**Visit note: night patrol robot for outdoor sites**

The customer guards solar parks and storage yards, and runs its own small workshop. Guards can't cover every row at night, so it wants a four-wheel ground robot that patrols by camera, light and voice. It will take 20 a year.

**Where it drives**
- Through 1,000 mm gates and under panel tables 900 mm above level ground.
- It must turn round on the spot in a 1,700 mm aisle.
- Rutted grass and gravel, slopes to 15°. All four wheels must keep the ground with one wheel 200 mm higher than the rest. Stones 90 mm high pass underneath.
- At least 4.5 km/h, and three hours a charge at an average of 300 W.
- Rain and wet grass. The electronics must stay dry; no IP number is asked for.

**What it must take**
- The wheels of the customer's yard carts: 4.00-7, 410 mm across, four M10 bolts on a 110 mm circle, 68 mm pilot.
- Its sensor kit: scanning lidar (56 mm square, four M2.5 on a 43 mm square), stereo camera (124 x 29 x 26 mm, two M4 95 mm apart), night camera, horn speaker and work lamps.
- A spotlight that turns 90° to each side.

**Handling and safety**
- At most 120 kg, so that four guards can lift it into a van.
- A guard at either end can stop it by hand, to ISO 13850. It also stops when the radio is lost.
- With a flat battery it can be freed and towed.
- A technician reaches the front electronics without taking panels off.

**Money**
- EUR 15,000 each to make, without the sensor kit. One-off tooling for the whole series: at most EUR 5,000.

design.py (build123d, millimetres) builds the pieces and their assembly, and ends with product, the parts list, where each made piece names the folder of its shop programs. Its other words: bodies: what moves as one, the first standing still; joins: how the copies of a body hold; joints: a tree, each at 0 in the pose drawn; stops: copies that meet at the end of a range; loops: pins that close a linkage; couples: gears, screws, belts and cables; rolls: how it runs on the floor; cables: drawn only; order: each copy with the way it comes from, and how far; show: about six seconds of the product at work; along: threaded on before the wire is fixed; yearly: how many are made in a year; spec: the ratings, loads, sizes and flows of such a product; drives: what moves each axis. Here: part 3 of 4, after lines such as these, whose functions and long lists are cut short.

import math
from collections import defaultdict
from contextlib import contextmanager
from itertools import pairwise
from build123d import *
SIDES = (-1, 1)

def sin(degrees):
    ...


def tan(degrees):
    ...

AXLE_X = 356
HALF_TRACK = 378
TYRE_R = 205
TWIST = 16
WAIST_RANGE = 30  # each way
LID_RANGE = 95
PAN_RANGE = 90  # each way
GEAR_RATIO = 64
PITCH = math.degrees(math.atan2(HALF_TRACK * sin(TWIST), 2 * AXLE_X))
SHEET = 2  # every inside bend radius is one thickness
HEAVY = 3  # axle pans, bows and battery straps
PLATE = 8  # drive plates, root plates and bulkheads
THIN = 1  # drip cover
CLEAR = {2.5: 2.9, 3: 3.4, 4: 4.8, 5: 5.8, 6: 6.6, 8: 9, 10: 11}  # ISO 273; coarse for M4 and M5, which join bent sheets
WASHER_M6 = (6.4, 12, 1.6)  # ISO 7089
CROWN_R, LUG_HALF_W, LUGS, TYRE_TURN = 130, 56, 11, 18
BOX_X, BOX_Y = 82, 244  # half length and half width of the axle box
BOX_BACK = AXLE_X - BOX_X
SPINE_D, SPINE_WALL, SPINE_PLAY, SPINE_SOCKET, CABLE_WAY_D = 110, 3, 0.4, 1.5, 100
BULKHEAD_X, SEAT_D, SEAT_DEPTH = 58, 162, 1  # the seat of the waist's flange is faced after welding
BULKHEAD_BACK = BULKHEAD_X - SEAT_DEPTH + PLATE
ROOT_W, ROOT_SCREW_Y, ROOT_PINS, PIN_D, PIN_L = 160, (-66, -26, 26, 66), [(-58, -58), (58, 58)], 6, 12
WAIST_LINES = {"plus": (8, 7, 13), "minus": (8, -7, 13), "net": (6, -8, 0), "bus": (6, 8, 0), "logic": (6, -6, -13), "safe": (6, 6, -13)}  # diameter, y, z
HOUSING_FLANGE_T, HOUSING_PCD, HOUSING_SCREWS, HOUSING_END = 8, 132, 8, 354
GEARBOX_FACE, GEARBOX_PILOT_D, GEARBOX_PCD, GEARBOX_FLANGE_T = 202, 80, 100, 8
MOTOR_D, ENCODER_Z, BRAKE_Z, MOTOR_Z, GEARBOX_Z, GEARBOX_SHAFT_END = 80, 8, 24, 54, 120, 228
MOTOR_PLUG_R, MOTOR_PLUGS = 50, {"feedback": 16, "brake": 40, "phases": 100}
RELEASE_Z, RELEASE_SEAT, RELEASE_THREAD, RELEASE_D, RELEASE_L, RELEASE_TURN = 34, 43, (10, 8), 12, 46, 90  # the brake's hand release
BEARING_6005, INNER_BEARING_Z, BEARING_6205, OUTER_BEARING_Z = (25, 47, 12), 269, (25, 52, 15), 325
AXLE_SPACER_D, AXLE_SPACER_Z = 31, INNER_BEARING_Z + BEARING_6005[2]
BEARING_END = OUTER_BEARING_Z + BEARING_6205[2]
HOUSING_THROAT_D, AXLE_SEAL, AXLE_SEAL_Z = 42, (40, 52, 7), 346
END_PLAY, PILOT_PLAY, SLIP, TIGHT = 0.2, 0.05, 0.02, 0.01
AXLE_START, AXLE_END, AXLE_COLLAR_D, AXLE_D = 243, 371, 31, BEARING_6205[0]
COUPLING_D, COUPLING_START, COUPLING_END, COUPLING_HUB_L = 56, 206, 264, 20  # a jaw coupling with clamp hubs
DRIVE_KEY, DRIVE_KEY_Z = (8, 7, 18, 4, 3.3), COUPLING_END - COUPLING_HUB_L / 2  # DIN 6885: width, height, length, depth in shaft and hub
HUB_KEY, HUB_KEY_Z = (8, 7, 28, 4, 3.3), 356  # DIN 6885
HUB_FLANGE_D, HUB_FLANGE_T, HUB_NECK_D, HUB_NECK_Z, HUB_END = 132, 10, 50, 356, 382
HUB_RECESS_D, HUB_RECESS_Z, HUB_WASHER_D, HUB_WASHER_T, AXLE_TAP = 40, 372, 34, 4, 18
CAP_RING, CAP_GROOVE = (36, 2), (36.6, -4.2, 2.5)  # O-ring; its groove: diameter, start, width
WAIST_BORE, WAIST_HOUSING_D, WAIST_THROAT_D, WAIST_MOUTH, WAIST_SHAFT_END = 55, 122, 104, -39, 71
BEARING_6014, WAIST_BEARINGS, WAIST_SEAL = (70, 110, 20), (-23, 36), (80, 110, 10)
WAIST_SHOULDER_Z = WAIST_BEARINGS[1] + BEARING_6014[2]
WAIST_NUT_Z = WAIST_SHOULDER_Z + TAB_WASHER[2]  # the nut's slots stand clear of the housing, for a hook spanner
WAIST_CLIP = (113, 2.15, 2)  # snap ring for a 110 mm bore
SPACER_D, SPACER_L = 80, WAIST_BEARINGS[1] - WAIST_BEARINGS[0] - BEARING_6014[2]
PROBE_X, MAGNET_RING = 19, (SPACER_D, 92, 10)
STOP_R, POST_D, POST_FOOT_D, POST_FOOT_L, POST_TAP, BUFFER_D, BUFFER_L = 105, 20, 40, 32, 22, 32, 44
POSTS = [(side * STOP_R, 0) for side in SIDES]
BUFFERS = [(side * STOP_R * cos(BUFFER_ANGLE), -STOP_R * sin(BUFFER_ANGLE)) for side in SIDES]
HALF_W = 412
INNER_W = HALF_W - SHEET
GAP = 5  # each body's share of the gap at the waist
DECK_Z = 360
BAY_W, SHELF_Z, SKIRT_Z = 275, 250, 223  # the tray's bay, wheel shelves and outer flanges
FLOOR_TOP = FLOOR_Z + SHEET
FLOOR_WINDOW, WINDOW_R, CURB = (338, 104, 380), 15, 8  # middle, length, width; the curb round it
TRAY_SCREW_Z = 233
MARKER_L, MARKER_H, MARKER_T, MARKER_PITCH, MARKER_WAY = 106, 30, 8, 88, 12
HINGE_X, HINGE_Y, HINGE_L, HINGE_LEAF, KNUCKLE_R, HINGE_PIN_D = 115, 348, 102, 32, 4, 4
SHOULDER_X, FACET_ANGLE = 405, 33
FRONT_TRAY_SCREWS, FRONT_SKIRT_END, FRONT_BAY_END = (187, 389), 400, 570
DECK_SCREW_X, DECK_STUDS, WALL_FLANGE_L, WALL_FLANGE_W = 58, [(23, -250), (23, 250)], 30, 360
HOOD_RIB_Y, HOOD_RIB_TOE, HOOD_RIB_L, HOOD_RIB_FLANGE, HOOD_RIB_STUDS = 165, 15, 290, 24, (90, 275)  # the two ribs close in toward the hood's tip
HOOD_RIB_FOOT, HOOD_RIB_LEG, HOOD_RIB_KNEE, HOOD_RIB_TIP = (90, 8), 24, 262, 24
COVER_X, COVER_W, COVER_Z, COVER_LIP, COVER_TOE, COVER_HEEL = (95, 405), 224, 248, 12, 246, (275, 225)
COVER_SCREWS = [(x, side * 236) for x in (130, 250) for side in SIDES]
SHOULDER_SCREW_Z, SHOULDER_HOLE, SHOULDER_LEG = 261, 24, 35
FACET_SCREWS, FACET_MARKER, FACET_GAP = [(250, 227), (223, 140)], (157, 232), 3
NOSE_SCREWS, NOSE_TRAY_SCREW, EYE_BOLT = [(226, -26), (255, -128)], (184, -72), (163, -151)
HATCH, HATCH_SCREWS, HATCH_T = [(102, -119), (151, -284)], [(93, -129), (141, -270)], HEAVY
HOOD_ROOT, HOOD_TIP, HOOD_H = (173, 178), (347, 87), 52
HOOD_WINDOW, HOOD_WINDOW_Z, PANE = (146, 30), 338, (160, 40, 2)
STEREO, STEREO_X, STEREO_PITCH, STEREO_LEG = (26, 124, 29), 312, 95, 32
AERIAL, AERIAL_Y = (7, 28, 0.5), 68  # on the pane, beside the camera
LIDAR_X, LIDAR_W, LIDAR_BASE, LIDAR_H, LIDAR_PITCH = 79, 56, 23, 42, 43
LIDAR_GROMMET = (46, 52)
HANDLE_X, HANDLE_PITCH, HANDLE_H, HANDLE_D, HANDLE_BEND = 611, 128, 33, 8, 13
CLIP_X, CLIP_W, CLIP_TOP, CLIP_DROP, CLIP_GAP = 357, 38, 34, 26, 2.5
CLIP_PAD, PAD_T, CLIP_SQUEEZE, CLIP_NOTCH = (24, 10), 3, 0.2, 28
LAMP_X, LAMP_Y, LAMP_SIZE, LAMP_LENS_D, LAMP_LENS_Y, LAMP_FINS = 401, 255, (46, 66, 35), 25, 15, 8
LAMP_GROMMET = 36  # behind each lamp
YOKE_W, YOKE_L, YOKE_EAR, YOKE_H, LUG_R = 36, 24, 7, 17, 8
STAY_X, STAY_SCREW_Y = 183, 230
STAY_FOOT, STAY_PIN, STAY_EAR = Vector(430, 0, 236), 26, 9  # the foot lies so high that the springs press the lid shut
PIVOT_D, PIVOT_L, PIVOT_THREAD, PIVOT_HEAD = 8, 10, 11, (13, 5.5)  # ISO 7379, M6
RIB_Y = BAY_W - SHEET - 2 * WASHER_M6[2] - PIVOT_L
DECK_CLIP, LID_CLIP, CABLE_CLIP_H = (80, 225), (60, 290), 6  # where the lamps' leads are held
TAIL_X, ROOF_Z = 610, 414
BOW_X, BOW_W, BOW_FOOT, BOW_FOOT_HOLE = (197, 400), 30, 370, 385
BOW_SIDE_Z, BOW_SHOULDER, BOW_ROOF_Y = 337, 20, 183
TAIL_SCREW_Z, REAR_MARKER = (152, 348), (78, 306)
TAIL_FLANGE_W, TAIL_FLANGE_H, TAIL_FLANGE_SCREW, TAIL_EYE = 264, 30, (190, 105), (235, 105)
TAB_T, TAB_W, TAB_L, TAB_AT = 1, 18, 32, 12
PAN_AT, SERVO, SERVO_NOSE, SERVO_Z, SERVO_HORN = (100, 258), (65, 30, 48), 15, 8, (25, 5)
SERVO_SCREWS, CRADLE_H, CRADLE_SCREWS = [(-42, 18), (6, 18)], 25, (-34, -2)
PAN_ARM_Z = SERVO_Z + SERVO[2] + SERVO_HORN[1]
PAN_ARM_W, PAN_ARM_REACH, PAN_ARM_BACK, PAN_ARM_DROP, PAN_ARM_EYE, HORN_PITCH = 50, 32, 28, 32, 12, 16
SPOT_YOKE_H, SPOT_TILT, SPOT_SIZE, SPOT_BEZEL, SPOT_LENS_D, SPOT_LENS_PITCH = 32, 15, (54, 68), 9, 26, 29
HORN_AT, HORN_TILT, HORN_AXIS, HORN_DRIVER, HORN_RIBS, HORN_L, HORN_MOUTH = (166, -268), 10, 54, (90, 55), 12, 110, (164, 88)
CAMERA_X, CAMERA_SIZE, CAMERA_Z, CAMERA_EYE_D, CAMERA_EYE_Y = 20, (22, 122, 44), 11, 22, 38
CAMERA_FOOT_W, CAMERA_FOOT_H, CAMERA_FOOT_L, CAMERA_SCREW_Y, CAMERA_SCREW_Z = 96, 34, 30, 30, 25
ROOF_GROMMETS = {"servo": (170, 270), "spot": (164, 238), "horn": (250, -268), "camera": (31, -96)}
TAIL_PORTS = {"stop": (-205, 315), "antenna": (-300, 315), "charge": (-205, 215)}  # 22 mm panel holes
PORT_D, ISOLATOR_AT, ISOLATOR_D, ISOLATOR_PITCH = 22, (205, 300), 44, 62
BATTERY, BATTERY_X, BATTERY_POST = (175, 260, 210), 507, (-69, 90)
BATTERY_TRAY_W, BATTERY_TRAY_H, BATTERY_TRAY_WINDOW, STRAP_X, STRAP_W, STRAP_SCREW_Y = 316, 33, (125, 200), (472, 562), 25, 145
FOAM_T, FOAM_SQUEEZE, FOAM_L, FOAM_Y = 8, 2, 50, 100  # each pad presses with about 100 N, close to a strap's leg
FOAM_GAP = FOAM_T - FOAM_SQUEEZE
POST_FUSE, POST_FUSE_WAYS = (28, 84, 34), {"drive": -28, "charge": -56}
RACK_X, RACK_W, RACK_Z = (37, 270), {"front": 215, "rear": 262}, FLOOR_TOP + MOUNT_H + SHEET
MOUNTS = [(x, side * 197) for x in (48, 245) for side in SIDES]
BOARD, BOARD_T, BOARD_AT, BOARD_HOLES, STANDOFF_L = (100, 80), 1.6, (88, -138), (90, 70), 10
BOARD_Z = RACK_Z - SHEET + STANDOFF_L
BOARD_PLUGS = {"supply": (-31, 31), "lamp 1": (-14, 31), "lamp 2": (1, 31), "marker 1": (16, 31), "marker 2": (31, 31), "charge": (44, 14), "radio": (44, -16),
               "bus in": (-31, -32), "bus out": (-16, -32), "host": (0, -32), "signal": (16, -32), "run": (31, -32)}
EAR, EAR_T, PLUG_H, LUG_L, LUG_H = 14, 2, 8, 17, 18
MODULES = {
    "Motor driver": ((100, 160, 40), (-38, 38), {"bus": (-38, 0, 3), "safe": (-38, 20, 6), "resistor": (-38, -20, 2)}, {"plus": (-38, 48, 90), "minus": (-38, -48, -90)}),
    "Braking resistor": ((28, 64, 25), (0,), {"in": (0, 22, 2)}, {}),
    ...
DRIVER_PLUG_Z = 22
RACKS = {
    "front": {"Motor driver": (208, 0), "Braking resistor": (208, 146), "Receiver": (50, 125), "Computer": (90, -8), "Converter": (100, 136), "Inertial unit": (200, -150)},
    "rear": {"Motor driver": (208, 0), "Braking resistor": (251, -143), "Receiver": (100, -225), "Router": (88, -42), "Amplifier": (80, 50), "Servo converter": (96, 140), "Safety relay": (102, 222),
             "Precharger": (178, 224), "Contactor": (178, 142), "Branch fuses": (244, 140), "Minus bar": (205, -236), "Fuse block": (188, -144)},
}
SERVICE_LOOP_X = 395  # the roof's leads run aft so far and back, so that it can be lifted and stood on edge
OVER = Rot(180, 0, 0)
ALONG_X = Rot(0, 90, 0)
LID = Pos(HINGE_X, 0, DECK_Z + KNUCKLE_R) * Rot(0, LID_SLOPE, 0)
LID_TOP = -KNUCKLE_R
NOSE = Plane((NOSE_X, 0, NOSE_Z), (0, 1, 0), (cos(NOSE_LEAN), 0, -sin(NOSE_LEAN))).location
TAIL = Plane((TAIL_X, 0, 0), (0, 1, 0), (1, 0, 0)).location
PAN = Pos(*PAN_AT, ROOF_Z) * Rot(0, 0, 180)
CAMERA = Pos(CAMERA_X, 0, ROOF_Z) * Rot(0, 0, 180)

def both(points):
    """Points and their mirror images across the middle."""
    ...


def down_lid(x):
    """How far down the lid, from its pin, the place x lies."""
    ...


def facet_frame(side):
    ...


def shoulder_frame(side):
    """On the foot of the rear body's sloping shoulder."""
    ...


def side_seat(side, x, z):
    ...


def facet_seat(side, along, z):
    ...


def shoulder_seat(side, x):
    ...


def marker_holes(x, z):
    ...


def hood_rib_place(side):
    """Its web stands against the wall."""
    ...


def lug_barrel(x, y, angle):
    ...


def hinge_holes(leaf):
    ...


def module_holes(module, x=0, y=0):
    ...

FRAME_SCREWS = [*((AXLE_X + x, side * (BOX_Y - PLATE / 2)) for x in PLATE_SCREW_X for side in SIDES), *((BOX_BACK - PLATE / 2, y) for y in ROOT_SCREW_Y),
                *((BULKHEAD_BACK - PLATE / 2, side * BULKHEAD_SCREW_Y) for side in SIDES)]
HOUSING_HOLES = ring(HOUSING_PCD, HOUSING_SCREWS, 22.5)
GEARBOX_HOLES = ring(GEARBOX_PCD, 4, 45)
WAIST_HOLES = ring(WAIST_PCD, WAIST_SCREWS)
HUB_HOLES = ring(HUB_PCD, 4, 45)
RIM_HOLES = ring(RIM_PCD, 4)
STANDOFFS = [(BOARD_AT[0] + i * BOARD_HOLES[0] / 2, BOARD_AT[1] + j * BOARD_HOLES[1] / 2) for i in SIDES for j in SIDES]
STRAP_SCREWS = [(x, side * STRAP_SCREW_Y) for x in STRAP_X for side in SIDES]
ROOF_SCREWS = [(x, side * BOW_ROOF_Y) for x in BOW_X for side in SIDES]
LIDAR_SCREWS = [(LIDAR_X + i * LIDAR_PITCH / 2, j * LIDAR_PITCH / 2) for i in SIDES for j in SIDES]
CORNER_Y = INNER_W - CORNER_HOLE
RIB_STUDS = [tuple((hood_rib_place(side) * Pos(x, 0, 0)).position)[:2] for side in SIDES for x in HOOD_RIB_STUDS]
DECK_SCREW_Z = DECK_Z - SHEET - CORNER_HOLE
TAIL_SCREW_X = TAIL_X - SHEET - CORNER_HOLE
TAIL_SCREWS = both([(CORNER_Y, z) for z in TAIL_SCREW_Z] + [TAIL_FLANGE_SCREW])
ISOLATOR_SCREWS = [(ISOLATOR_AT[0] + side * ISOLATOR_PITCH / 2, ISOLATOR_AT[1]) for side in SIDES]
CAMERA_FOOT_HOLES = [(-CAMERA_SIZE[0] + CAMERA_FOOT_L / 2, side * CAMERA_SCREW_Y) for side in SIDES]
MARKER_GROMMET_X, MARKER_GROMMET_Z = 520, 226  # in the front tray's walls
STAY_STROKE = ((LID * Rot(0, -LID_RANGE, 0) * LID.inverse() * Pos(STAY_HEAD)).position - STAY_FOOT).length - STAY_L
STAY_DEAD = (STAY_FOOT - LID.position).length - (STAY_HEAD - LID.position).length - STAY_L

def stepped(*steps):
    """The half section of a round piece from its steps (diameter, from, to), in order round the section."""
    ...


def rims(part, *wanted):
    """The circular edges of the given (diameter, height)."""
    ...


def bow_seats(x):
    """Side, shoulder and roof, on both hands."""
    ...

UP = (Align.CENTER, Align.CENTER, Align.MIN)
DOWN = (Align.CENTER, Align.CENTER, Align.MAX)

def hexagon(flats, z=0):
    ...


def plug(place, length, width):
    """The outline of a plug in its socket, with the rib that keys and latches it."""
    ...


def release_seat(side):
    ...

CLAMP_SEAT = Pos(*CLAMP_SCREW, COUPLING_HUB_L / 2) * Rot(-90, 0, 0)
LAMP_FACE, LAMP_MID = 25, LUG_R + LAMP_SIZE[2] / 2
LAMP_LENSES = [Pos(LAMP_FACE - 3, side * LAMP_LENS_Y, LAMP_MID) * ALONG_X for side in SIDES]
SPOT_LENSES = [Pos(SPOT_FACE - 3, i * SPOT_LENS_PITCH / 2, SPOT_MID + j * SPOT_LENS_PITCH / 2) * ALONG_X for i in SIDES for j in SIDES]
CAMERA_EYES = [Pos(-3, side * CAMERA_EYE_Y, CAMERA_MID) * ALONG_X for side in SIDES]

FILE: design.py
def make_servo_case():
    top = SERVO_Z + SERVO[2]
    with BuildPart() as case:
        with BuildSketch(Plane.XY.offset(SERVO_Z)):
            with Locations((SERVO_NOSE, 0)):
                RectangleRounded(*SERVO[:2], 3, align=(Align.MAX, Align.CENTER))
        extrude(amount=SERVO[2])
        revolve(stepped((20.1, top - 12.1, top - 5.9), (8.06, top - 5.9, top), (0, top, top - 12.1)), Axis.Z, mode=Mode.SUBTRACT)
        with Locations(*[Pos(x, side * SERVO[1] / 2, z) * Rot(90, 0, 0) for x, z in SERVO_SCREWS for side in SIDES]):
            Hole(1.5, 6)
    return case.part


def make_servo_output():
    top = SERVO_Z + SERVO[2]
    with BuildPart() as output:
        revolve(stepped((20, top - 12, top - 6), (8, top - 6, top + 0.5), (SERVO_HORN[0], top + 0.5, PAN_ARM_Z), (0, PAN_ARM_Z, top - 12)), Axis.Z)
        with Locations(*[(0, side * HORN_PITCH / 2, PAN_ARM_Z) for side in SIDES]):
            Hole(1.5, SERVO_HORN[1])
    return output.part


# ================================================================ bought: supply and modules
PORT_BACK, ISOLATOR_BACK, TERMINAL_D, POST_H, POST_FUSE_BAR = 40, 52, 18, 12, 4


def make_battery():
    with BuildPart() as battery:
        with BuildSketch():
            RectangleRounded(*BATTERY[:2], 8)
        extrude(amount=BATTERY[2])
        with Locations(*[(BATTERY_POST[0], side * BATTERY_POST[1], BATTERY[2]) for side in SIDES]):
            Cylinder(TERMINAL_D / 2, POST_H, align=UP)
        with Locations((*BATTERY_POST, BATTERY[2] + POST_H)):
            Hole(4, 15)  # M8
    return battery.part


def make_main_fuse():
    """Bolted on the plus post, so that no lead lies ahead of it; its two fuses and their lugs stand under its cover."""
    (width, length, height), seat = POST_FUSE, POST_H + POST_FUSE_BAR
    with BuildPart() as fuse:
        with BuildSketch():
            with Locations((0, width / 2)):
                RectangleRounded(width, length, 6, align=(Align.CENTER, Align.MAX))
        extrude(amount=seat)
        with Locations(*[(0, y) for y in POST_FUSE_WAYS.values()]):
            Cylinder(width / 2 - 1, height, align=UP)
        Cylinder(TERMINAL_D / 2, seat + POST_H, align=UP)
        revolve(stepped((TERMINAL_D + 1, 0, POST_H), (CLEAR[8], POST_H, seat), (14, seat, seat + POST_H), (0, seat + POST_H, 0)), Axis.Z, mode=Mode.SUBTRACT)
    return fuse.part


def make_post_cover():
    with BuildPart() as cover:
        revolve(stepped((TERMINAL_D + 6, 0, POST_H + 2), (9, POST_H + 2, POST_H), (TERMINAL_D - 0.4, POST_H, 0)), Axis.Z)
    return cover.part


def make_module(module):
    """A cased unit on two ears, with its sockets, and studs with ring lugs for the heavy leads; the warm ones have fins."""
    (length, width, height), _, sockets, lugs = MODULES[module]
    with BuildPart() as unit:
        with BuildSketch():
            RectangleRounded(length, width + 2 * EAR, 4)
        extrude(amount=EAR_T)
        with BuildSketch():
            RectangleRounded(length, width, min(length, width) / (3 if module == "Contactor" else 12))
        extrude(amount=height)
        if module in ("Motor driver", "Computer", "Converter"):
            with Locations((0, 0, height)):
                with GridLocations(8, 1, int(length - 44) // 8, 1):
                    Box(5, width, 20, mode=Mode.SUBTRACT)
        for x, y, poles in sockets.values():
            extrude(plug(Pos(x, y, height), 5 + 1.5 * poles, 9), PLUG_H)
        for x, y, angle in lugs.values():
            with BuildSketch(Plane.XY.offset(height)):
                with Locations(Pos(x, y) * Rot(0, 0, angle) * Pos(LUG_L / 2, 0)):
                    SlotCenterToCenter(LUG_L, 16)
            extrude(amount=2)
            with Locations((*lug_barrel(x, y, angle), height)):
                Cylinder(6, LUG_H, align=UP)
        for x, y in {lug[:2] for lug in lugs.values()}:
            extrude(Pos(x, y) * hexagon(13, height), 10)
            with Locations((x, y, height)):
                Cylinder(4, 14, align=UP)
        if module == "Motor driver":
            for y in [side * driver_plug_y(name) for name in MOTOR_PLUGS for side in SIDES]:
                extrude(plug(Pos(length / 2, y, DRIVER_PLUG_Z) * ALONG_X, 12, 14), PLUG_H)
        with Locations(*module_holes(module)):
            Hole(CLEAR[4] / 2, EAR_T)
    return unit.part


def driver_plug_y(name):
    return min(MOTOR_PLUGS[name], 66)


def make_panel_unit(*head):
    """A unit for a 22 mm panel hole: its steps outside the panel."""
    with BuildPart() as unit:
        revolve(stepped((19, -PORT_BACK, -12), (PORT_D, -12, 0), *head, (0, head[-1][2], -PORT_BACK)), Axis.Z)
        fillet(rims(unit, (head[-1][0], head[-1][2])), 3)
    return unit.part


def make_isolator():
    with BuildPart() as isolator:
        with BuildSketch():
            RectangleRounded(ISOLATOR_PITCH + 16, ISOLATOR_D + 10, 14)
        extrude(amount=4)
        revolve(stepped((ISOLATOR_D, 10 - ISOLATOR_BACK, 12), (0, 12, 10 - ISOLATOR_BACK)), Axis.Z)
        Box(10, ISOLATOR_D - 4, 26, align=UP)
        with GridLocations(24, 1, 2, 1):
            Cylinder(5, ISOLATOR_BACK, align=DOWN)
        with GridLocations(ISOLATOR_PITCH, 1, 2, 1):
            Hole(CLEAR[5] / 2, 5)
    return isolator.part


# ================================================================ where every copy stands, in the order of assembly
STANCE = Pos(0, AXLE_X, TYRE_R) * Rot(0, 0, -90) * Rot(0, -PITCH, 0) * Pos(AXLE_X, 0, 0)  # the nose points to -y
HALF = {"rear": STANCE * Rot(0, 0, 180), "front": STANCE * Rot(TWIST, 0, 0)}
FRONT, REAR = HALF["front"], HALF["rear"]
PLACES, BODIES, JOINS, BENCHES = defaultdict(list), {"rear": []}, [], [[]]
JOINTS, DRIVES, COUPLES, LOOPS, STOPS, TYRES = [], [], [], [], [], {}
X, Y, Z = Vector(1, 0, 0), Vector(0, 1, 0), Vector(0, 0, 1)


def point(place, *xyz):
    return (place * Pos(*xyz or (0, 0, 0))).position


def way(place, direction=Z):
    return point(place, *direction) - place.position


def copy(piece, body, place):
    PLACES[piece].append(place)
    name = f"{piece}-{len(PLACES[piece])}"
    BODIES.setdefault(body, []).append(name)
    return name


def step(names, come=None, travel=0, *then):
    """then: further moves on the way out, after the first."""
    route = {"path": [come * travel, *then]} if then else {"from": come, "travel": travel} if travel else {}
    BENCHES[-1].append({"put": names, **route})
    return names


def reach_in(piece, body, seat, *moves):
    """A screw that is first brought in from the side: its moves, from its seat outward."""
    step([copy(piece, body, seat)], way(seat), 35, *moves)


def put(piece, body, place, come=Z, travel=0, **joined):
    """One copy goes in, from a direction of its own; joined names what it is welded, pressed or glued to."""
    name = step([copy(piece, body, place)], way(place, come), travel)[0]
    JOINS.extend([name, other, how] for how, other in joined.items())
    return name


@contextmanager
def bench(name, come, travel, *then):
    """What is built aside and then goes in as one."""
    BENCHES.append([])
    yield
    steps = BENCHES.pop()
    BENCHES[-1].append({"group": name, "steps": steps})
    step(["@" + name], come, travel, *then)


def drive_in(piece, body, seats, travel=30, *then):
    """Screws, nuts or washers on their seats; those that point the same way go in together."""
    lots = defaultdict(list)
    for seat in seats:
        lots[tuple(round(v, 4) for v in way(seat))].append(seat)
    return [name for lot in lots.values() for name in step([copy(piece, body, seat) for seat in lot], way(lot[0]), travel, *then)]


def clinch(d, host, body, seats, grip, *then):
    """Clinch nuts in the host's far face, a grip below their screws' seats."""
    JOINS.extend([nut, host, "press"] for nut in drive_in(f"Clinch nut M{d}", body, [seat * Pos(0, 0, -grip) * OVER for seat in seats], 8, *then))


def grommets(host, body, seats):
    JOINS.extend([grommet, host, "snap"] for grommet in drive_in("Grommet", body, seats, 10))


def on(frame, points, z=0):
    return [frame * Pos(x, y, z) for x, y in points]


def hinge(name, base, moves, place, axis=Z, **more):
    JOINTS.append({"name": name, "type": "hinge", "on": base, "moves": moves, "at": place.position, "axis": way(place, axis), **more})


def axle_frame(half, side):
    """z runs outward along the axle, and y is up."""
    return HALF[half] * Pos(AXLE_X, 0, 0) * Rot(0, 0, 90 + 90 * side) * Rot(90, 0, 0)


def hand(half, side):
    return "right" if (side < 0) == (half == "front") else "left"


def bulkhead_face(half):
    return HALF[half] * Plane((BULKHEAD_X - SEAT_DEPTH, 0, 0), (0, -1, 0), (-1, 0, 0)).location


def build_frame(half):
    """TIG-welded upside down on a flat table, with a bar through both drive plates. The rear frame carries the bare stop posts, the front one the cushioned ones."""
    pan = put("Axle pan", half, HALF[half] * Pos(AXLE_X, 0, 0))
    for side in SIDES:
        put("Drive plate", half, axle_frame(half, side) * Pos(0, 0, BOX_Y - PLATE), Z, 30, weld=pan)
    back = HALF[half] * Plane((BOX_BACK - PLATE, 0, 0), Y, X).location
    root = put("Root plate", half, back, -Z, 30, weld=pan)
    for seat in on(back, ROOT_PINS):
        JOINS.append([put("Spring pin", half, seat, -Z, 20, press=root), pan, "press"])
    spine = put("Spine", half, HALF[half] * Pos(BULKHEAD_BACK - SPINE_SOCKET, 0, 0) * ALONG_X, -Z, 30, weld=root)
    put("Bulkhead", half, bulkhead_face(half), Z, 30, weld=spine)
    if half == "front":
        clinch(5, put("Nose brace", half, FRONT, X, 30, weld=pan), half, on(FRONT * NOSE, both(HATCH_SCREWS[1:])), 2 * SHEET)
    feet = on(bulkhead_face(half), POSTS if half == "rear" else BUFFERS)
    posts = drive_in("Stop post", half, feet)
    drive_in("Cap screw M10x25", half, [foot * Pos(0, 0, -PLATE) * OVER for foot in feet])
    if half == "front":
        for foot, post in zip(feet, posts):
            put("Stop buffer", half, foot * Pos(0, 0, POST_FOOT_L), Z, 60, glue=post)


def fit_axle_box(half):
    """The waist's lines are drawn through and gripped while the box is still empty."""
    pan = f"Axle pan-{list(HALF).index(half) + 1}"
    seat = HALF[half] * Plane((BOX_BACK + HEAVY, 0, 0), Y, X).location
    put("Waist grommet", half, seat, Z, 30, snap=pan)
    for side in SIDES:
        build_drive(half, side, pan)


def fit_coupling_hub(wheel, place, shaft):
    put("Coupling hub", wheel, place, Z, 30, clamp=shaft)
    put("Cap screw M6x20", wheel, place * CLAMP_SEAT, Z, 40)


def build_drive(half, side, pan):
    """Each bearing is pressed in by its outer ring; the axle is then pressed through both, against a sleeve on the outer bearing's inner ring."""
    frame, name = axle_frame(half, side), f"{half} {hand(half, side)}"
    wheel, rotor = name + " wheel", name + " rotor"
    with bench(name + " drive", way(frame), 270):
        housing, inners = put("Axle housing", half, frame), []
        for bearing, z in (("Inboard bearing", INNER_BEARING_Z), ("Wheel bearing", OUTER_BEARING_Z)):
            inner, outer = step([copy(bearing + " inner ring", wheel, frame * Pos(0, 0, z)), copy(bearing + " outer ring", half, frame * Pos(0, 0, z))], way(frame), 100)
            JOINS.append([outer, housing, "press"])
            inners.append(inner)
            if z == INNER_BEARING_Z:
                put("Axle spacer", wheel, frame * Pos(0, 0, AXLE_SPACER_Z), Z, 90)
        put("Housing circlip", half, frame * Pos(0, 0, BEARING_END + END_PLAY), Z, 40, snap=housing)
        with bench(name + " axle", way(frame, -Z), 180):
            axle = put("Axle", wheel, frame)
            put("Drive key", wheel, frame * Pos(AXLE_D / 2 - DRIVE_KEY[3], 0, DRIVE_KEY_Z), X, 15, press=axle)
            fit_coupling_hub(wheel, frame * Pos(0, 0, COUPLING_END) * OVER, axle)
        JOINS.extend([inner, axle, "press"] for inner in inners)
        key, = step([copy("Hub key", wheel, frame * Pos(AXLE_D / 2 - HUB_KEY[3], 0, HUB_KEY_Z))], way(frame, X), 5, way(frame) * 40)
        JOINS.append([key, axle, "press"])
        put("Axle seal", half, frame * Pos(0, 0, AXLE_SEAL_Z), Z, 30, press=housing)
        hub = put("Hub", wheel, frame, Z, 40)
        put("Hub washer", wheel, frame * Pos(0, 0, HUB_RECESS_Z), Z, 25)
        put("Hub bolt", wheel, frame * Pos(0, 0, HUB_RECESS_Z + HUB_WASHER_T), Z, 40)
        with bench(name + " hub cap", way(frame), 15):
            cap = put("Hub cap", wheel, frame * Pos(0, 0, HUB_END))
            JOINS.append([put("Cap ring", wheel, frame * Pos(0, 0, HUB_END + CAP_GROOVE[1] + CAP_GROOVE[2] / 2), -Z, 10, snap=cap), hub, "press"])
        with bench(name + " gearmotor", way(frame, -Z), 50):
            parts = {"Gearbox case": half, "Gearbox output": wheel, "Motor stator": half, "Motor rotor": rotor, "Brake": half, "Encoder": half}
            _, output, stator, spinner, *_ = step([copy(part, body, frame) for part, body in parts.items()])
            fit_coupling_hub(wheel, frame * Pos(0, 0, COUPLING_START), output)
            put("Coupling spider", wheel, frame * Pos(0, 0, (COUPLING_START + COUPLING_END) / 2), Z, 30)
        drive_in("Cap screw M6x20", half, [seat * OVER for seat in on(frame, GEARBOX_HOLES, GEARBOX_FACE - GEARBOX_FLANGE_T)])
    drive_in("Cap screw M6x16", half, on(frame, HOUSING_HOLES, BOX_Y + HOUSING_FLANGE_T))
    release = frame * release_seat(-side)
    put("Release grommet", half, release * Pos(0, 0, BOX_X - RELEASE_SEAT), Z, 10, snap=pan)
    pair = step([copy("Release sleeve", half, release), copy("Release wing", name + " release", release)], way(release), 60)
    hinge(name + " release", half, name + " release", release, range=[0, RELEASE_TURN], holds_by=pair)
    leftward = Z if hand(half, side) == "left" else -Z
    hinge(wheel, half, wheel, frame * Pos(0, 0, HALF_TRACK), leftward)
    hinge(rotor, half, rotor, frame * Pos(0, 0, MOTOR_Z), leftward)
    COUPLES.append({"follows": rotor, "drive": wheel, "ratio": GEAR_RATIO, "between": [spinner, output], "unit": True})
    DRIVES.append({"joint": wheel, "by": [stator, spinner], "rated": 46, "peak": 70, "speed": 420, "brake": True})  # 0.8 N m at 4500 rpm, 90% efficient; the driver limits it to 1.22 N m

def build_waist():
    fixed, turning = STANCE * ALONG_X, FRONT * ALONG_X
    with bench("waist", way(fixed), 40):
        housing = put("Waist housing", "front", turning)
        inners = []
        for z in WAIST_BEARINGS[::-1]:
            inner, outer = step([copy("Waist bearing inner ring", "rear", fixed * Pos(0, 0, z)), copy("Waist bearing outer ring", "front", turning * Pos(0, 0, z))], way(fixed, -Z), 110)
            JOINS.append([outer, housing, "press"])
            inners.append(inner)
            if z == WAIST_BEARINGS[1]:
                with bench("waist spacer", way(fixed, -Z), 90):
                    spacer = put("Waist spacer", "rear", fixed * Pos(0, 0, z - SPACER_L))
                    put("Magnet ring", "rear", fixed * Pos(0, 0, PROBE_X - MAGNET_RING[2] / 2), Z, 25, glue=spacer)
        put("Waist circlip", "front", turning * Pos(0, 0, WAIST_BEARINGS[0] - END_PLAY - WAIST_CLIP[2]), -Z, 30, snap=housing)
        put("Waist seal", "front", turning * Pos(0, 0, WAIST_MOUTH + WAIST_SEAL[2]) * OVER, Z, 20, press=housing)
        shaft = put("Waist shaft", "rear", fixed, -Z, 120)
        JOINS.extend([inner, shaft, "press"] for inner in inners)
        put("Waist tab washer", "rear", fixed * Pos(0, 0, WAIST_SHOULDER_Z), Z, 25)
        put("Waist locknut", "rear", fixed * Pos(0, 0, WAIST_NUT_Z), Z, 25)
        put("Angle probe", "front", FRONT * Pos(PROBE_X, 0, WAIST_HOUSING_D / 2), Z, 25)
    for x, y in WAIST_HOLES:
        reach_in("Cap screw M8x16", "rear", fixed * Pos(x, y, -BULKHEAD_BACK) * OVER, way(fixed, Vector(x, y)) * 3)
    with bench("front chassis", way(turning), 110):
        build_frame("front")
    for x, y in WAIST_HOLES:
        reach_in("Cap screw M8x20", "front", turning * Pos(x, y, BULKHEAD_BACK), way(turning, Vector(x, y)) * 3)
    hinge("waist", "rear", "front", fixed, range=[-WAIST_RANGE - TWIST, WAIST_RANGE - TWIST], holds_by="load")  # it has no drive: the ground moves it
    STOPS.append({"joint": "waist", "at": -WAIST_RANGE - TWIST, "between": ["Stop post-1", "Stop buffer-2"]})
    STOPS.append({"joint": "waist", "at": WAIST_RANGE - TWIST, "between": ["Stop post-2", "Stop buffer-1"]})


def stay_pivot(frame, x, y, z, facing):
    """Where a screw's shoulder seats: on a washer, which a lock nut behind the web clamps to it."""
    return frame * Pos(x, y + facing * WASHER_M6[2], z) * Rot(-facing * 90, 0, 0)


def stay_foot(side):
    return stay_pivot(FRONT, STAY_FOOT.X, side * (BAY_W - SHEET), STAY_FOOT.Z, -side)


def pivot_washer(body, pivot):
    drive_in("Washer M6", body, [pivot * Pos(0, 0, -WASHER_M6[2])], 10)


def pivot_nut(body, pivot, *then):
    drive_in("Lock nut M6", body, [pivot * Pos(0, 0, -WASHER_M6[2] - SHEET) * OVER], 15, *then)


def build_tray(half):
    frame = HALF[half]
    with bench(half + " tray", way(frame), 40):
        tray = put(half.capitalize() + " tray", half, frame)
        wall = put(half.capitalize() + " wall", half, frame, -X, 50, weld=tray)
        if half == "front":
            for side in SIDES:
                JOINS.append([put("Hood rib", half, frame * hood_rib_place(side), X, 30, weld=wall), tray, "weld"])
                put(f"Bay corner {hand(half, side)}", half, frame, Z, 180, weld=tray)
            clinch(5, tray, half, on(frame, COVER_SCREWS, FLOOR_TOP), SHEET)
            clinch(5, tray, half, [frame * side_seat(side, x, TRAY_SCREW_Z) for side in SIDES for x in FRONT_TRAY_SCREWS] + on(frame * NOSE, both([NOSE_TRAY_SCREW, HATCH_SCREWS[0]])), 2 * SHEET)
            clinch(6, tray, half, on(frame * NOSE, both([EYE_BOLT])), 2 * SHEET, way(frame, X) * -30 + way(frame) * 200)
            grommets(tray, half, [frame * Pos(PROBE_X, 0, FLOOR_TOP), *[frame * Pos(MARKER_GROMMET_X, side * BAY_W, MARKER_GROMMET_Z) * Rot(-side * 90, 0, 0) for side in SIDES]])
        else:
            for side in SIDES:
                put("Shoulder tab", half, frame * shoulder_frame(side) * Pos(GAP, -side * TAB_AT, 0), -X, 45, weld=wall)
            clinch(5, tray, half, [frame * side_seat(side, BOW_X[0], TRAY_SCREW_Z) for side in SIDES] + on(frame * TAIL, both([TAIL_FLANGE_SCREW])), 2 * SHEET)
            clinch(6, tray, half, on(frame * TAIL, both([TAIL_EYE])), 2 * SHEET)
            clinch(5, tray, half, on(frame, STRAP_SCREWS, FLOOR_TOP), SHEET)
        clinch(5, tray, half, on(frame, MOUNTS, FLOOR_TOP), SHEET)
        put("Window curb", half, frame * Pos(FLOOR_WINDOW[0], 0, FLOOR_TOP), Z, 20, glue=tray)
    drive_in("Cap screw M4x10", half, on(frame, FRAME_SCREWS, FLOOR_TOP))
    drive_in("Rubber mount", half, on(frame, MOUNTS, FLOOR_TOP))
    up, out = way(frame), way(frame, X)
    with bench(half + " electronics", up, 20, out * 265 * (half == "front") + up * 5, up * 300):  # the front one slides in under the hood's ribs
        plate = put(half.capitalize() + " rack", half, frame * Pos(0, 0, RACK_Z))
        JOINS.extend([post, plate, "press"] for post in step([copy("Standoff", half, at) for at in on(frame, STANDOFFS, RACK_Z - SHEET)], way(frame, -Z), 20))
        holes = [hole for module, at in RACKS[half].items() for hole in module_holes(module, *at)]
        clinch(4, plate, half, on(frame, holes, RACK_Z), SHEET)
        put("Body board", half, frame * Pos(*BOARD_AT, BOARD_Z), Z, 20)
        drive_in("Button screw M3x6", half, on(frame, STANDOFFS, BOARD_Z + BOARD_T))
        for module, at in RACKS[half].items():
            put(module, half, frame * Pos(*at, RACK_Z), Z, 80)
        drive_in("Button screw M4x8", half, on(frame, holes, RACK_Z + EAR_T), 80)
    drive_in("Cap screw M5x8", half, on(frame, MOUNTS, RACK_Z))
    if half == "front":
        step([copy("Drip cover", half, frame)], up, 6, out * 160, up * 50, out * 42 + up * 14, up * 250)
        drive_in("Cap screw M5x8", half, on(frame, COVER_SCREWS, FLOOR_TOP + THIN))


def fit_marker(half, panel, seat):
    screws = on(seat, marker_holes(0, 0))
    clinch(4, panel, half, screws, SHEET)
    step([copy("Marker light", half, seat), copy("Marker lens", half, seat * Pos(0, 0, MARKER_T - 3))], way(seat), 20)
    drive_in("Button screw M4x12", half, [screw * Pos(0, 0, MARKER_T - 2) for screw in screws])


def fit_bracket(piece, half, place, panel_seats, other_seats):
    """A bracket with its clinch nuts, screwed to the inside of a panel."""
    with bench(f"{piece.lower()} {len(PLACES[piece]) + 1}", way(panel_seats[0], -Z), 20):
        clinch(5, put(piece, half, place), half, panel_seats + other_seats, 2 * SHEET)
    drive_in("Cap screw M5x8", half, panel_seats)


def fit_lamp(body, yoke, pivot, parts):
    step([copy(piece, body, pivot * place) for piece, place in parts], way(yoke), 30)
    drive_in("Cap screw M4x10", body, [pivot * Pos(0, side * (YOKE_W / 2 + SHEET), 0) * Rot(-side * 90, 0, 0) for side in SIDES], 15)


SPOT_YOKE = REAR * PAN * Pos(0, 0, PAN_ARM_Z + SHEET)
SPOT = SPOT_YOKE * Pos(0, 0, SPOT_YOKE_H) * Rot(0, -SPOT_TILT, 0)
HORN_YOKE = REAR * Pos(*HORN_AT, ROOF_Z) * Rot(0, 0, 180)
HORN = HORN_YOKE * Pos(0, 0, YOKE_H) * Rot(0, -HORN_TILT, 0)


def build_battery():
    place = REAR * Pos(BATTERY_X, 0, FLOOR_TOP)
    with bench("battery tray", way(REAR), 180):
        tray = put("Battery tray", "rear", place)
        for end in SIDES:
            for side in SIDES:
                put("Battery pad", "rear", place * Pos(end * (BATTERY[0] / 2 + FOAM_GAP), side * FOAM_Y, BATTERY_TRAY_H - STRAP_W / 2 - 1) * Rot(0, -end * 90, 0), Z, 20, glue=tray)
    battery = put("Battery", "rear", place * Pos(0, 0, SHEET), Z, 180)
    for x in STRAP_X:
        foot = REAR * Pos(x, 0, FLOOR_TOP + SHEET)
        pads = drive_in("Battery pad", "rear", on(foot, [(0, side * FOAM_Y) for side in SIDES], BATTERY[2]))  # laid on with their adhesive side up
        strap = put("Battery strap", "rear", foot, Z, 240)
        JOINS.extend([pad, strap, "glue"] for pad in pads)
    drive_in("Cap screw M5x10", "rear", on(REAR, STRAP_SCREWS, FLOOR_TOP + SHEET + HEAVY))
    minus, plus = [place * Pos(BATTERY_POST[0], side * BATTERY_POST[1], SHEET + BATTERY[2]) for side in SIDES]
    fuse, seat = put("Main fuse", "rear", plus, Z, 30), plus * Pos(0, 0, POST_H + POST_FUSE_BAR)
    put("Cap screw M8x16", "rear", seat, Z, 40)
    put("Post cover", "rear", seat, Z, 20, press=fuse)
    put("Post cover", "rear", minus, Z, 20, press=battery)


def build_rear_shell():
    for x in BOW_X:
        feet = [REAR * Pos(x, side * BOW_FOOT_HOLE, SHELF_Z - SHEET) * OVER for side in SIDES]
        used = bow_seats(x) if x == BOW_X[1] else bow_seats(x)[2::3]
        with bench(f"bow at {x}", way(REAR), 170):
            clinch(5, put("Bow", "rear", REAR * Pos(x, 0, 0)), "rear", [REAR * seat for seat in used] + feet, SHEET + HEAVY)
        drive_in("Cap screw M5x10", "rear", feet)
    for side in SIDES:
        put("Shoulder", "rear", REAR * shoulder_frame(side) * Pos(0, 0, -SHEET / 2) * Rot(90 + 90 * side, 0, 0), X, TAIL_X)
        drive_in("Button screw M5x10", "rear", [REAR * shoulder_seat(side, BOW_X[1])])
        with bench(f"rear {hand('rear', side)} side", way(REAR, Y * side), 60):
            panel = put("Rear side", "rear", REAR * Pos(0, side * (HALF_W - SHEET / 2), 0))
            fit_marker("rear", panel, REAR * side_seat(side, *REAR_MARKER))
            for z in TAIL_SCREW_Z:
                corner = REAR * Plane((TAIL_X - SHEET, side * INNER_W, z), (-1, 0, 0), (0, 0, side)).location
                fit_bracket("Corner bracket", "rear", corner, [REAR * side_seat(side, TAIL_SCREW_X, z)], [REAR * TAIL * Pos(side * CORNER_Y, z)])
        drive_in("Button screw M5x10", "rear", [REAR * side_seat(side, BOW_X[0], TRAY_SCREW_Z), REAR * side_seat(side, BOW_X[1], BOW_SIDE_Z)])
    face = REAR * TAIL
    with bench("tail", way(face), 70):
        clinch(5, put("Tail", "rear", face), "rear", on(face, ISOLATOR_SCREWS), SHEET)
        for piece, port in (("Stop button", "stop"), ("Antenna", "antenna"), ("Charge socket", "charge")):
            put(piece, "rear", face * Pos(*TAIL_PORTS[port]), Z, 50)
        drive_in("Panel nut", "rear", [seat * OVER for seat in on(face, TAIL_PORTS.values(), -SHEET)], 50)
        put("Isolator", "rear", face * Pos(*ISOLATOR_AT), Z, 60)
        drive_in("Cap screw M5x10", "rear", on(face, ISOLATOR_SCREWS, 4))
    drive_in("Cap screw M5x8", "rear", on(face, TAIL_SCREWS))
    drive_in("Eye bolt", "rear", on(face, both([TAIL_EYE])))
    with bench("roof", way(REAR), 30):
        roof = put("Roof", "rear", REAR * Pos(0, 0, ROOF_Z))
        clinch(5, roof, "rear", [HORN_YOKE], SHEET)
        grommets(roof, "rear", on(REAR, ROOF_GROMMETS.values(), ROOF_Z))
        put("Lamp yoke", "rear", HORN_YOKE, Z, 20)
        drive_in("Button screw M5x8", "rear", [HORN_YOKE * Pos(0, 0, SHEET)])
        fit_lamp("rear", HORN_YOKE, HORN, [("Horn", Pos())])
        build_night_camera(REAR * CAMERA)
        build_spotlight(REAR * PAN)
    drive_in("Button screw M5x10", "rear", on(REAR, ROOF_SCREWS, ROOF_Z))


def build_night_camera(foot):
    screws = [seat * OVER for seat in on(foot, CAMERA_FOOT_HOLES, -SHEET)]
    with bench("night camera", way(foot), 20):
        clinch(4, put("Camera foot", "rear", foot), "rear", screws, 2 * SHEET)
        step([copy("Night camera", "rear", foot), *[copy("Infrared lens", "rear", foot * eye) for eye in CAMERA_EYES]], way(foot, X), 35)
        drive_in("Button screw M3x8", "rear", [foot * Pos(-CAMERA_SIZE[0] - SHEET, side * CAMERA_SCREW_Y, CAMERA_SCREW_Z) * Rot(0, -90, 0) for side in SIDES])
    drive_in("Button screw M4x8", "rear", screws)


def build_spotlight(foot):
    screws = [foot * Pos(x, 0, -SHEET) * OVER for x in CRADLE_SCREWS]
    with bench("spotlight", way(foot), 20):
        clinch(4, put("Servo cradle", "rear", foot), "rear", screws, 2 * SHEET)
        servo = step([copy("Servo case", "rear", foot), copy("Servo output", "spotlight", foot)], way(foot), 30)
        drive_in("Button screw M3x6", "rear", [foot * Pos(x, side * (SERVO[1] / 2 + SHEET), z) * Rot(-side * 90, 0, 0) for x, z in SERVO_SCREWS for side in SIDES])
        put("Pan arm", "spotlight", foot * Pos(0, 0, PAN_ARM_Z), Z, 45)
        put("Spot yoke", "spotlight", SPOT_YOKE, Z, 20)
        drive_in("Button screw M3x8", "spotlight", [SPOT_YOKE * Pos(0, side * HORN_PITCH / 2, SHEET) for side in SIDES], 50)
        fit_lamp("spotlight", SPOT_YOKE, SPOT, [("Spotlight", Pos()), *[("Spot lens", lens) for lens in SPOT_LENSES]])
    drive_in("Button screw M4x8", "rear", screws)
    hinge("pan", "rear", "spotlight", foot * Pos(0, 0, PAN_ARM_Z), range=[-PAN_RANGE, PAN_RANGE])
    DRIVES.append({"joint": "pan", "by": servo, "rated": 2, "peak": 5.8, "speed": 400})


def build_front_shell():
    deck_seats = {side: FRONT * Pos(DECK_SCREW_X, side * CORNER_Y, DECK_Z) for side in SIDES}
    for side in SIDES:
        name, facet = hand("front", side), FRONT * facet_frame(side)
        shoulder_screw = FRONT * facet_seat(side, SHOULDER_HOLE, SHOULDER_SCREW_Z)
        with bench(f"front {name} side", way(FRONT, Y * side), 60):
            put("Front side", "front", FRONT * Pos(0, side * (HALF_W - SHEET / 2), 0))
            corner = FRONT * Plane((DECK_SCREW_X, side * INNER_W, DECK_Z - SHEET), (0, 0, -1), (-side, 0, 0)).location
            fit_bracket("Corner bracket", "front", corner, [FRONT * side_seat(side, DECK_SCREW_X, DECK_SCREW_Z)], [deck_seats[side]])
            knee = FRONT * Pos(SHOULDER_X - SHEET * tan(FACET_ANGLE / 2), side * INNER_W, SHOULDER_SCREW_Z) * Rot(90 + 90 * side, 0, 0)
            fit_bracket("Shoulder bracket", "front", knee, [FRONT * side_seat(side, SHOULDER_X - SHOULDER_HOLE, SHOULDER_SCREW_Z)], [shoulder_screw])
        drive_in("Cap screw M5x8", "front", [FRONT * side_seat(side, x, TRAY_SCREW_Z) for x in FRONT_TRAY_SCREWS])
        with bench(f"{name} facet", way(facet, Y * side), 70):
            panel = put("Facet", "front", facet * Pos(0, -side * SHEET / 2, 0))
            fit_marker("front", panel, FRONT * facet_seat(side, *FACET_MARKER))
            fit_bracket(f"Nose angle {name}", "front", FRONT, [FRONT * facet_seat(side, *at) for at in FACET_SCREWS], [FRONT * NOSE * Pos(side * y, z) for y, z in NOSE_SCREWS])
        drive_in("Cap screw M5x8", "front", [shoulder_screw])
    top = FRONT * Pos(0, 0, DECK_Z)
    with bench("front deck", way(top), 70):
        deck = put("Front deck", "front", top)
        skirt = put("Hood skirt", "front", FRONT, -Z, 20, weld=deck)
        eye = FRONT * Pos(STEREO_X, 0, HOOD_WINDOW_Z)
        put("Stereo bracket", "front", eye, -Z, 60, weld=deck)
        JOINS.extend([stud, deck, "press"] for stud in step([copy("Flush stud", "front", at * OVER) for at in on(top, DECK_STUDS + RIB_STUDS)], way(top), 20))
        clinch(4, deck, "front", on(top * Pos(HINGE_X, 0, 0), hinge_holes(-1)), SHEET)
        grommets(deck, "front", on(top, [LIDAR_GROMMET]))
        for side in SIDES:
            put("Cable clip", "front", top * Pos(DECK_CLIP[0], side * DECK_CLIP[1], -SHEET) * Rot(0, 0, 90) * OVER, Z, 25, glue=deck)
        window = FRONT * Plane((HOOD_TIP[0] - 1 - SHEET, 0, HOOD_WINDOW_Z), Y, X).location
        pane = put("Hood pane", "front", window, -Y, 60, glue=skirt)
        put("Strip aerial", "front", window * Pos(AERIAL_Y, 0, -PANE[2]), -Z, 20, glue=pane)
        put("Stereo camera", "front", eye, -Z, 60)
        drive_in("Button screw M4x8", "front", [eye * Pos(-SHEET, side * STEREO_PITCH / 2, 0) * Rot(0, -90, 0) for side in SIDES])
        put("Lidar", "front", top * Pos(LIDAR_X, 0, 0), Z, 20)
        drive_in("Cap screw M2.5x6", "front", [seat * OVER for seat in on(top, LIDAR_SCREWS, -SHEET)])
    drive_in("Cap screw M5x8", "front", deck_seats.values())
    drive_in("Lock nut M5", "front", [seat * OVER for seat in on(top, DECK_STUDS, -2 * SHEET)], 30, way(top, X) * 150, way(top) * 60)
    for side in SIDES:
        rib = top * hood_rib_place(side)
        drive_in("Lock nut M5", "front", [rib * Pos(x, 0, -2 * SHEET) * OVER for x in HOOD_RIB_STUDS], 70, way(rib, X) * HOOD_RIB_L)
    build_lid(FRONT * LID)
    face = FRONT * NOSE
    put("Nose", "front", face, Z, 30)
    drive_in("Cap screw M5x8", "front", on(face, both([*NOSE_SCREWS, NOSE_TRAY_SCREW])))
    drive_in("Eye bolt", "front", on(face, both([EYE_BOLT])))
    put("Hatch", "front", face, Z, 30)
    drive_in("Cap screw M5x10", "front", on(face, both(HATCH_SCREWS), HATCH_T))


def lamp_yoke(side):
    return FRONT * LID * Pos(down_lid(LAMP_X), side * LAMP_Y, LID_TOP)


def build_lid(frame):
    top, under, pin = frame * Pos(0, 0, LID_TOP), frame * Pos(0, 0, LID_TOP - SHEET), FRONT * Pos(LID.position)
    for side in SIDES:
        pivot_washer("front", stay_foot(side))
    with bench("lid", way(FRONT), 270):
        lid = put("Lid", "lid", frame)
        edges = [top * Pos(down_lid(CLIP_X), side * (HALF_W + CLIP_GAP + SHEET), 0) * Rot(0, 0, 90 - 90 * side) for side in SIDES]
        clips = [put("Lid clip", "lid", edge, Z, 40, weld=lid) for edge in edges]
        for edge, clip in zip(edges, clips):
            put("Clip pad", "lid", edge * Pos(0, -SHEET - CLIP_GAP - CLIP_PAD[1] / 2, -PAD_T), -Z, 30, glue=clip)
        clinch(4, lid, "lid", on(top, hinge_holes(1)), SHEET)
        clinch(5, lid, "lid", [lamp_yoke(side) for side in SIDES], SHEET)
        grommets(lid, "lid", [lamp_yoke(side) * Pos(-LAMP_GROMMET, 0, 0) for side in SIDES])
        put("Handle", "lid", top * Pos(down_lid(HANDLE_X), 0, 0), Z, 20)
        drive_in("Button screw M4x8", "lid", [top * Pos(down_lid(HANDLE_X), side * HANDLE_PITCH / 2, -SHEET) * OVER for side in SIDES])
        for side in SIDES:
            name, yoke = hand("front", side), lamp_yoke(side)
            put("Lamp yoke", "lid", yoke, Z, 20)
            drive_in("Button screw M5x8", "lid", [yoke * Pos(0, 0, SHEET)])
            fit_lamp("lid", yoke, yoke * Pos(0, 0, YOKE_H), [("Work lamp", Pos()), *[("Lamp lens", lens) for lens in LAMP_LENSES]])
            step([copy("Hinge deck leaf", "front", pin * Pos(0, side * HINGE_Y, 0)), copy("Hinge lid leaf", "lid", frame * Pos(0, side * HINGE_Y, 0))], way(top), 20)
            pivot, screw = stay_pivot(under, down_lid(STAY_X), side * RIB_Y, -STAY_PIN, side), top * Pos(down_lid(STAY_X), side * STAY_SCREW_Y, 0)
            with bench(f"{name} lid rib", way(top, -Z), 45):
                rib = put(f"Lid rib {name}", "lid", under)
                clinch(5, rib, "lid", [screw], 2 * SHEET)
            JOINS.append([rib, lid, "glue"])
            drive_in("Cap screw M5x8", "lid", [screw])
            put("Cable clip", "lid", under * Pos(LID_CLIP[0], side * LID_CLIP[1], 0) * OVER, Z, 20, glue=lid)
            head, foot = [point(end, 0, 0, PIVOT_L / 2) for end in (pivot, stay_foot(side))]
            tube, rod = [Plane(a, way(FRONT, Y).cross(b - a), b - a).location for a, b in ((head, foot), (foot, head))]
            pivot_washer("lid", pivot)
            step([copy("Gas spring tube", f"{name} stay tube", tube), copy("Gas spring rod", f"{name} stay rod", rod)], way(top, -Z), 40)
            drive_in("Shoulder screw", "lid", [pivot], 25)
            pivot_nut("lid", pivot)
            hinge(f"{name} stay swing", "lid", f"{name} stay tube", tube, Y)
            JOINTS.append({"name": f"{name} stay stroke", "type": "slide", "on": f"{name} stay tube", "moves": f"{name} stay rod", "at": head, "axis": way(tube), "range": [STAY_DEAD, STAY_STROKE]})
            LOOPS.append({"between": [f"{name} stay rod", "front"], "at": foot, "axis": way(FRONT, Y)})
        drive_in("Button screw M4x8", "lid", on(top, hinge_holes(1), SHEET))
    drive_in("Button screw M4x8", "front", on(pin, hinge_holes(-1), LID_TOP + SHEET))
    for side in SIDES:
        reach_in("Shoulder screw", "front", stay_foot(side), way(stay_foot(side)) * 100 - way(FRONT) * 15, way(FRONT, X) * 280)
        pivot_nut("front", stay_foot(side), way(FRONT, -Z) * 340)
    hinge("lid", "front", "lid", frame, -Y, range=[0, LID_RANGE], holds_by="hand")
    STOPS.append({"joint": "lid", "at": 0, "between": ["Lid clip-1", "Front side-1"]})
    STOPS.append({"joint": "lid", "at": LID_RANGE, "between": ["Gas spring rod-1", "Gas spring tube-1"]})


def fit_wheel(half, side):
    name = f"{half} {hand(half, side)} wheel"
    middle = axle_frame(half, side) * Pos(0, 0, HALF_TRACK)
    tread = middle * Rot(0, 180 * (hand(half, side) == "left"), 0) * Rot(0, 0, TYRE_TURN)  # every chevron points forward
    with bench(name, way(middle), 130):
        TYRES[name] = step([copy("Tyre", name, tread), *[copy(part, name, middle) for part in ("Inner tube", "Inner rim", "Outer rim")]])[0]
        drive_in("Rim bolt", name, on(middle, RIM_HOLES, SHEET), 70)
        drive_in("Lock nut M8", name, [seat * OVER for seat in on(middle, RIM_HOLES, -SHEET)], 70)
    drive_in("Washer M10", name, on(middle, HUB_HOLES, SHEET), 70)
    drive_in("Wheel bolt", name, on(middle, HUB_HOLES, SHEET + 2), 80)


build_frame("rear")
build_waist()
for half in HALF:
    fit_axle_box(half)
for half in HALF:
    build_tray(half)
build_battery()
build_rear_shell()
build_front_shell()
for half in HALF:
    for side in SIDES:
        fit_wheel(half, side)


# ================================================================ harness
def cable(d, colour, *corners):
    """A cable along straight runs between corners (body, point), which it rounds at three and a half diameters."""
    runs = [(b - a).normalized() for (_, a), (_, b) in pairwise(corners)]
    through = [[*corners[0], runs[0]]]
    for (body, at), before, after in zip(corners[1:], runs, runs[1:]):
        back = 3.5 * d * tan(before.get_angle(after) / 2)
        through += [[body, at - before * back, before], [body, at + after * back, after]]
    return {"d": d, "finish": colour + " rubber", "through": [*through, [*corners[-1], runs[-1]]]}


def inside(half, *points):
    return [(half, point(HALF[half], *xyz)) for xyz in points]


def riser(half, unit, socket, level):
    """From a socket or a lug straight up to the level of its run."""
    if unit == "board":
        (x, y), (dx, dy), z = BOARD_AT, BOARD_PLUGS[socket], BOARD_Z + BOARD_T
    else:
        (x, y), (size, _, sockets, lugs) = RACKS[half][unit], MODULES[unit]
        (dx, dy), z = (lug_barrel(*lugs[socket]), LUG_H) if socket in lugs else (sockets[socket][:2], PLUG_H)
        z += RACK_Z + size[2]
    return inside(half, (x + dx, y + dy, z), (x + dx, y + dy, level))


def link(half, d, colour, start, end, level):
    return cable(d, colour, *riser(half, *start, level), *riser(half, *end, level)[::-1])


def feed(half, d, colour, start, level, *rest):
    return cable(d, colour, *riser(half, *start, level), *rest)


def through_waist(line, colour, start, end, level):
    """Down through the floor, along both spines and the waist's bore, and up again; it twists between the two grommets."""
    d, y, z = WAIST_LINES[line]
    drop, free = BOX_BACK + 43 - 0.6 * z, BOX_BACK - 40
    rear, front = [inside(half, (drop, across, level), (drop, across, z), (free, across, z)) for half, across in (("rear", y), ("front", -y))]
    return cable(d, colour, *riser("rear", *start, level), *rear, *front[::-1], *riser("front", *end, level)[::-1])


def motor_lead(half, side, name, d):
    level, y, socket = RACK_Z + DRIVER_PLUG_Z, side * MOTOR_PLUGS[name], side * driver_plug_y(name)
    face = RACKS[half]["Motor driver"][0] + MODULES["Motor driver"][0][0] / 2 + PLUG_H
    jog = [(face + 25, socket, level)] if y != socket else []
    return cable(d, "orange" if name == "phases" else "grey", *inside(half, (AXLE_X, y, MOTOR_PLUG_R), (AXLE_X, y, level), *jog, (face, socket, level)))


def to_tail(d, colour, start, y, z, back=PORT_BACK):
    return feed("rear", d, colour, start, z, *inside("rear", (AXLE_X, y, z), (TAIL_X - back, y, z)))


def to_roof(start, level, port, z, *rest):
    """Its service loop lies aft, under the roof."""
    (x, y), top = ROOF_GROMMETS[port], level + 35
    return feed("rear", 4, "black", start, level, *inside("rear", (SERVICE_LOOP_X, y, level), (SERVICE_LOOP_X, y, top), (x, y, top), (x, y, z)), *rest)


def battery_leads():
    x, y, top = BATTERY_X + BATTERY_POST[0], BATTERY_POST[1], FLOOR_TOP + SHEET + BATTERY[2]
    drive, charge, fuse_top, level = y + POST_FUSE_WAYS["drive"], y + POST_FUSE_WAYS["charge"], top + POST_FUSE[2], top + POST_FUSE[2] + 40
    stud, (socket_y, socket_z), beside = (ISOLATOR_AT[0] - 12, ISOLATOR_AT[1]), TAIL_PORTS["charge"], -BATTERY_TRAY_W / 2
    return [
        cable(9, "red", *inside("rear", (x, drive, fuse_top), (x, drive, level), (x, stud[0], level), (x, *stud), (TAIL_X - ISOLATOR_BACK, *stud))),
        cable(6, "red", *inside("rear", (x, charge, fuse_top), (x, charge, level), (x + 50, beside, level), (x + 50, beside, socket_z),
                                (x + 100, socket_y + 5, socket_z), (TAIL_X - PORT_BACK, socket_y + 5, socket_z))),
        feed("rear", 9, "black", ("Minus bar", "battery"), top + 48, *inside("rear", (x, -y, top + 48), (x, -y, top + POST_H))),
        to_tail(6, "black", ("Minus bar", "charge"), socket_y - 5, socket_z),
        to_tail(3, "yellow", ("board", "charge"), socket_y, socket_z + 7),
    ]


def front_marker_lead(side, socket):
    seat = facet_seat(side, *FACET_MARKER)
    behind = point(seat, 0, 0, (MARKER_GROMMET_X - seat.position.X) / sin(FACET_ANGLE))
    return feed("front", 4, "black", ("board", socket), MARKER_GROMMET_Z,
                *inside("front", (COVER_X[0] + 60, side * HOOD_RIB_Y, MARKER_GROMMET_Z), (MARKER_GROMMET_X, side * (BAY_W - 40), MARKER_GROMMET_Z), (behind.X, behind.Y, MARKER_GROMMET_Z), seat.position))


def work_lamp_lead(side, socket):
    """It passes under the hood's rib. Between its clips on deck and lid it hangs in a loop, which the open lid takes up."""
    yoke, height, (x, y), z, clip_z = lamp_yoke(side), YOKE_H + LAMP_MID, DECK_CLIP, DECK_Z - SHEET - CABLE_CLIP_H, LID_TOP - SHEET - CABLE_CLIP_H
    on_deck = inside("front", (x, side * (y - 35), HOOD_RIB_KNEE), (x, side * (y - 35), z), (x, side * (y + 30), z), (x, side * (y + 45), 280), (HINGE_X + 25, side * LID_CLIP[1], 280))
    under_lid = [point(FRONT * LID, LID_CLIP[0] + run, side * LID_CLIP[1], clip_z) for run in (-28, 40)]
    to_lamp = [point(yoke, -LAMP_GROMMET, side * (LID_CLIP[1] - LAMP_Y), -22), point(yoke, -LAMP_GROMMET, 0, -22), point(yoke, -LAMP_GROMMET, 0, height), point(yoke, LAMP_FACE - LAMP_SIZE[0], 0, height)]
    return feed("front", 4, "black", ("board", socket), HOOD_RIB_KNEE, *on_deck, *[("lid", at) for at in under_lid + to_lamp])
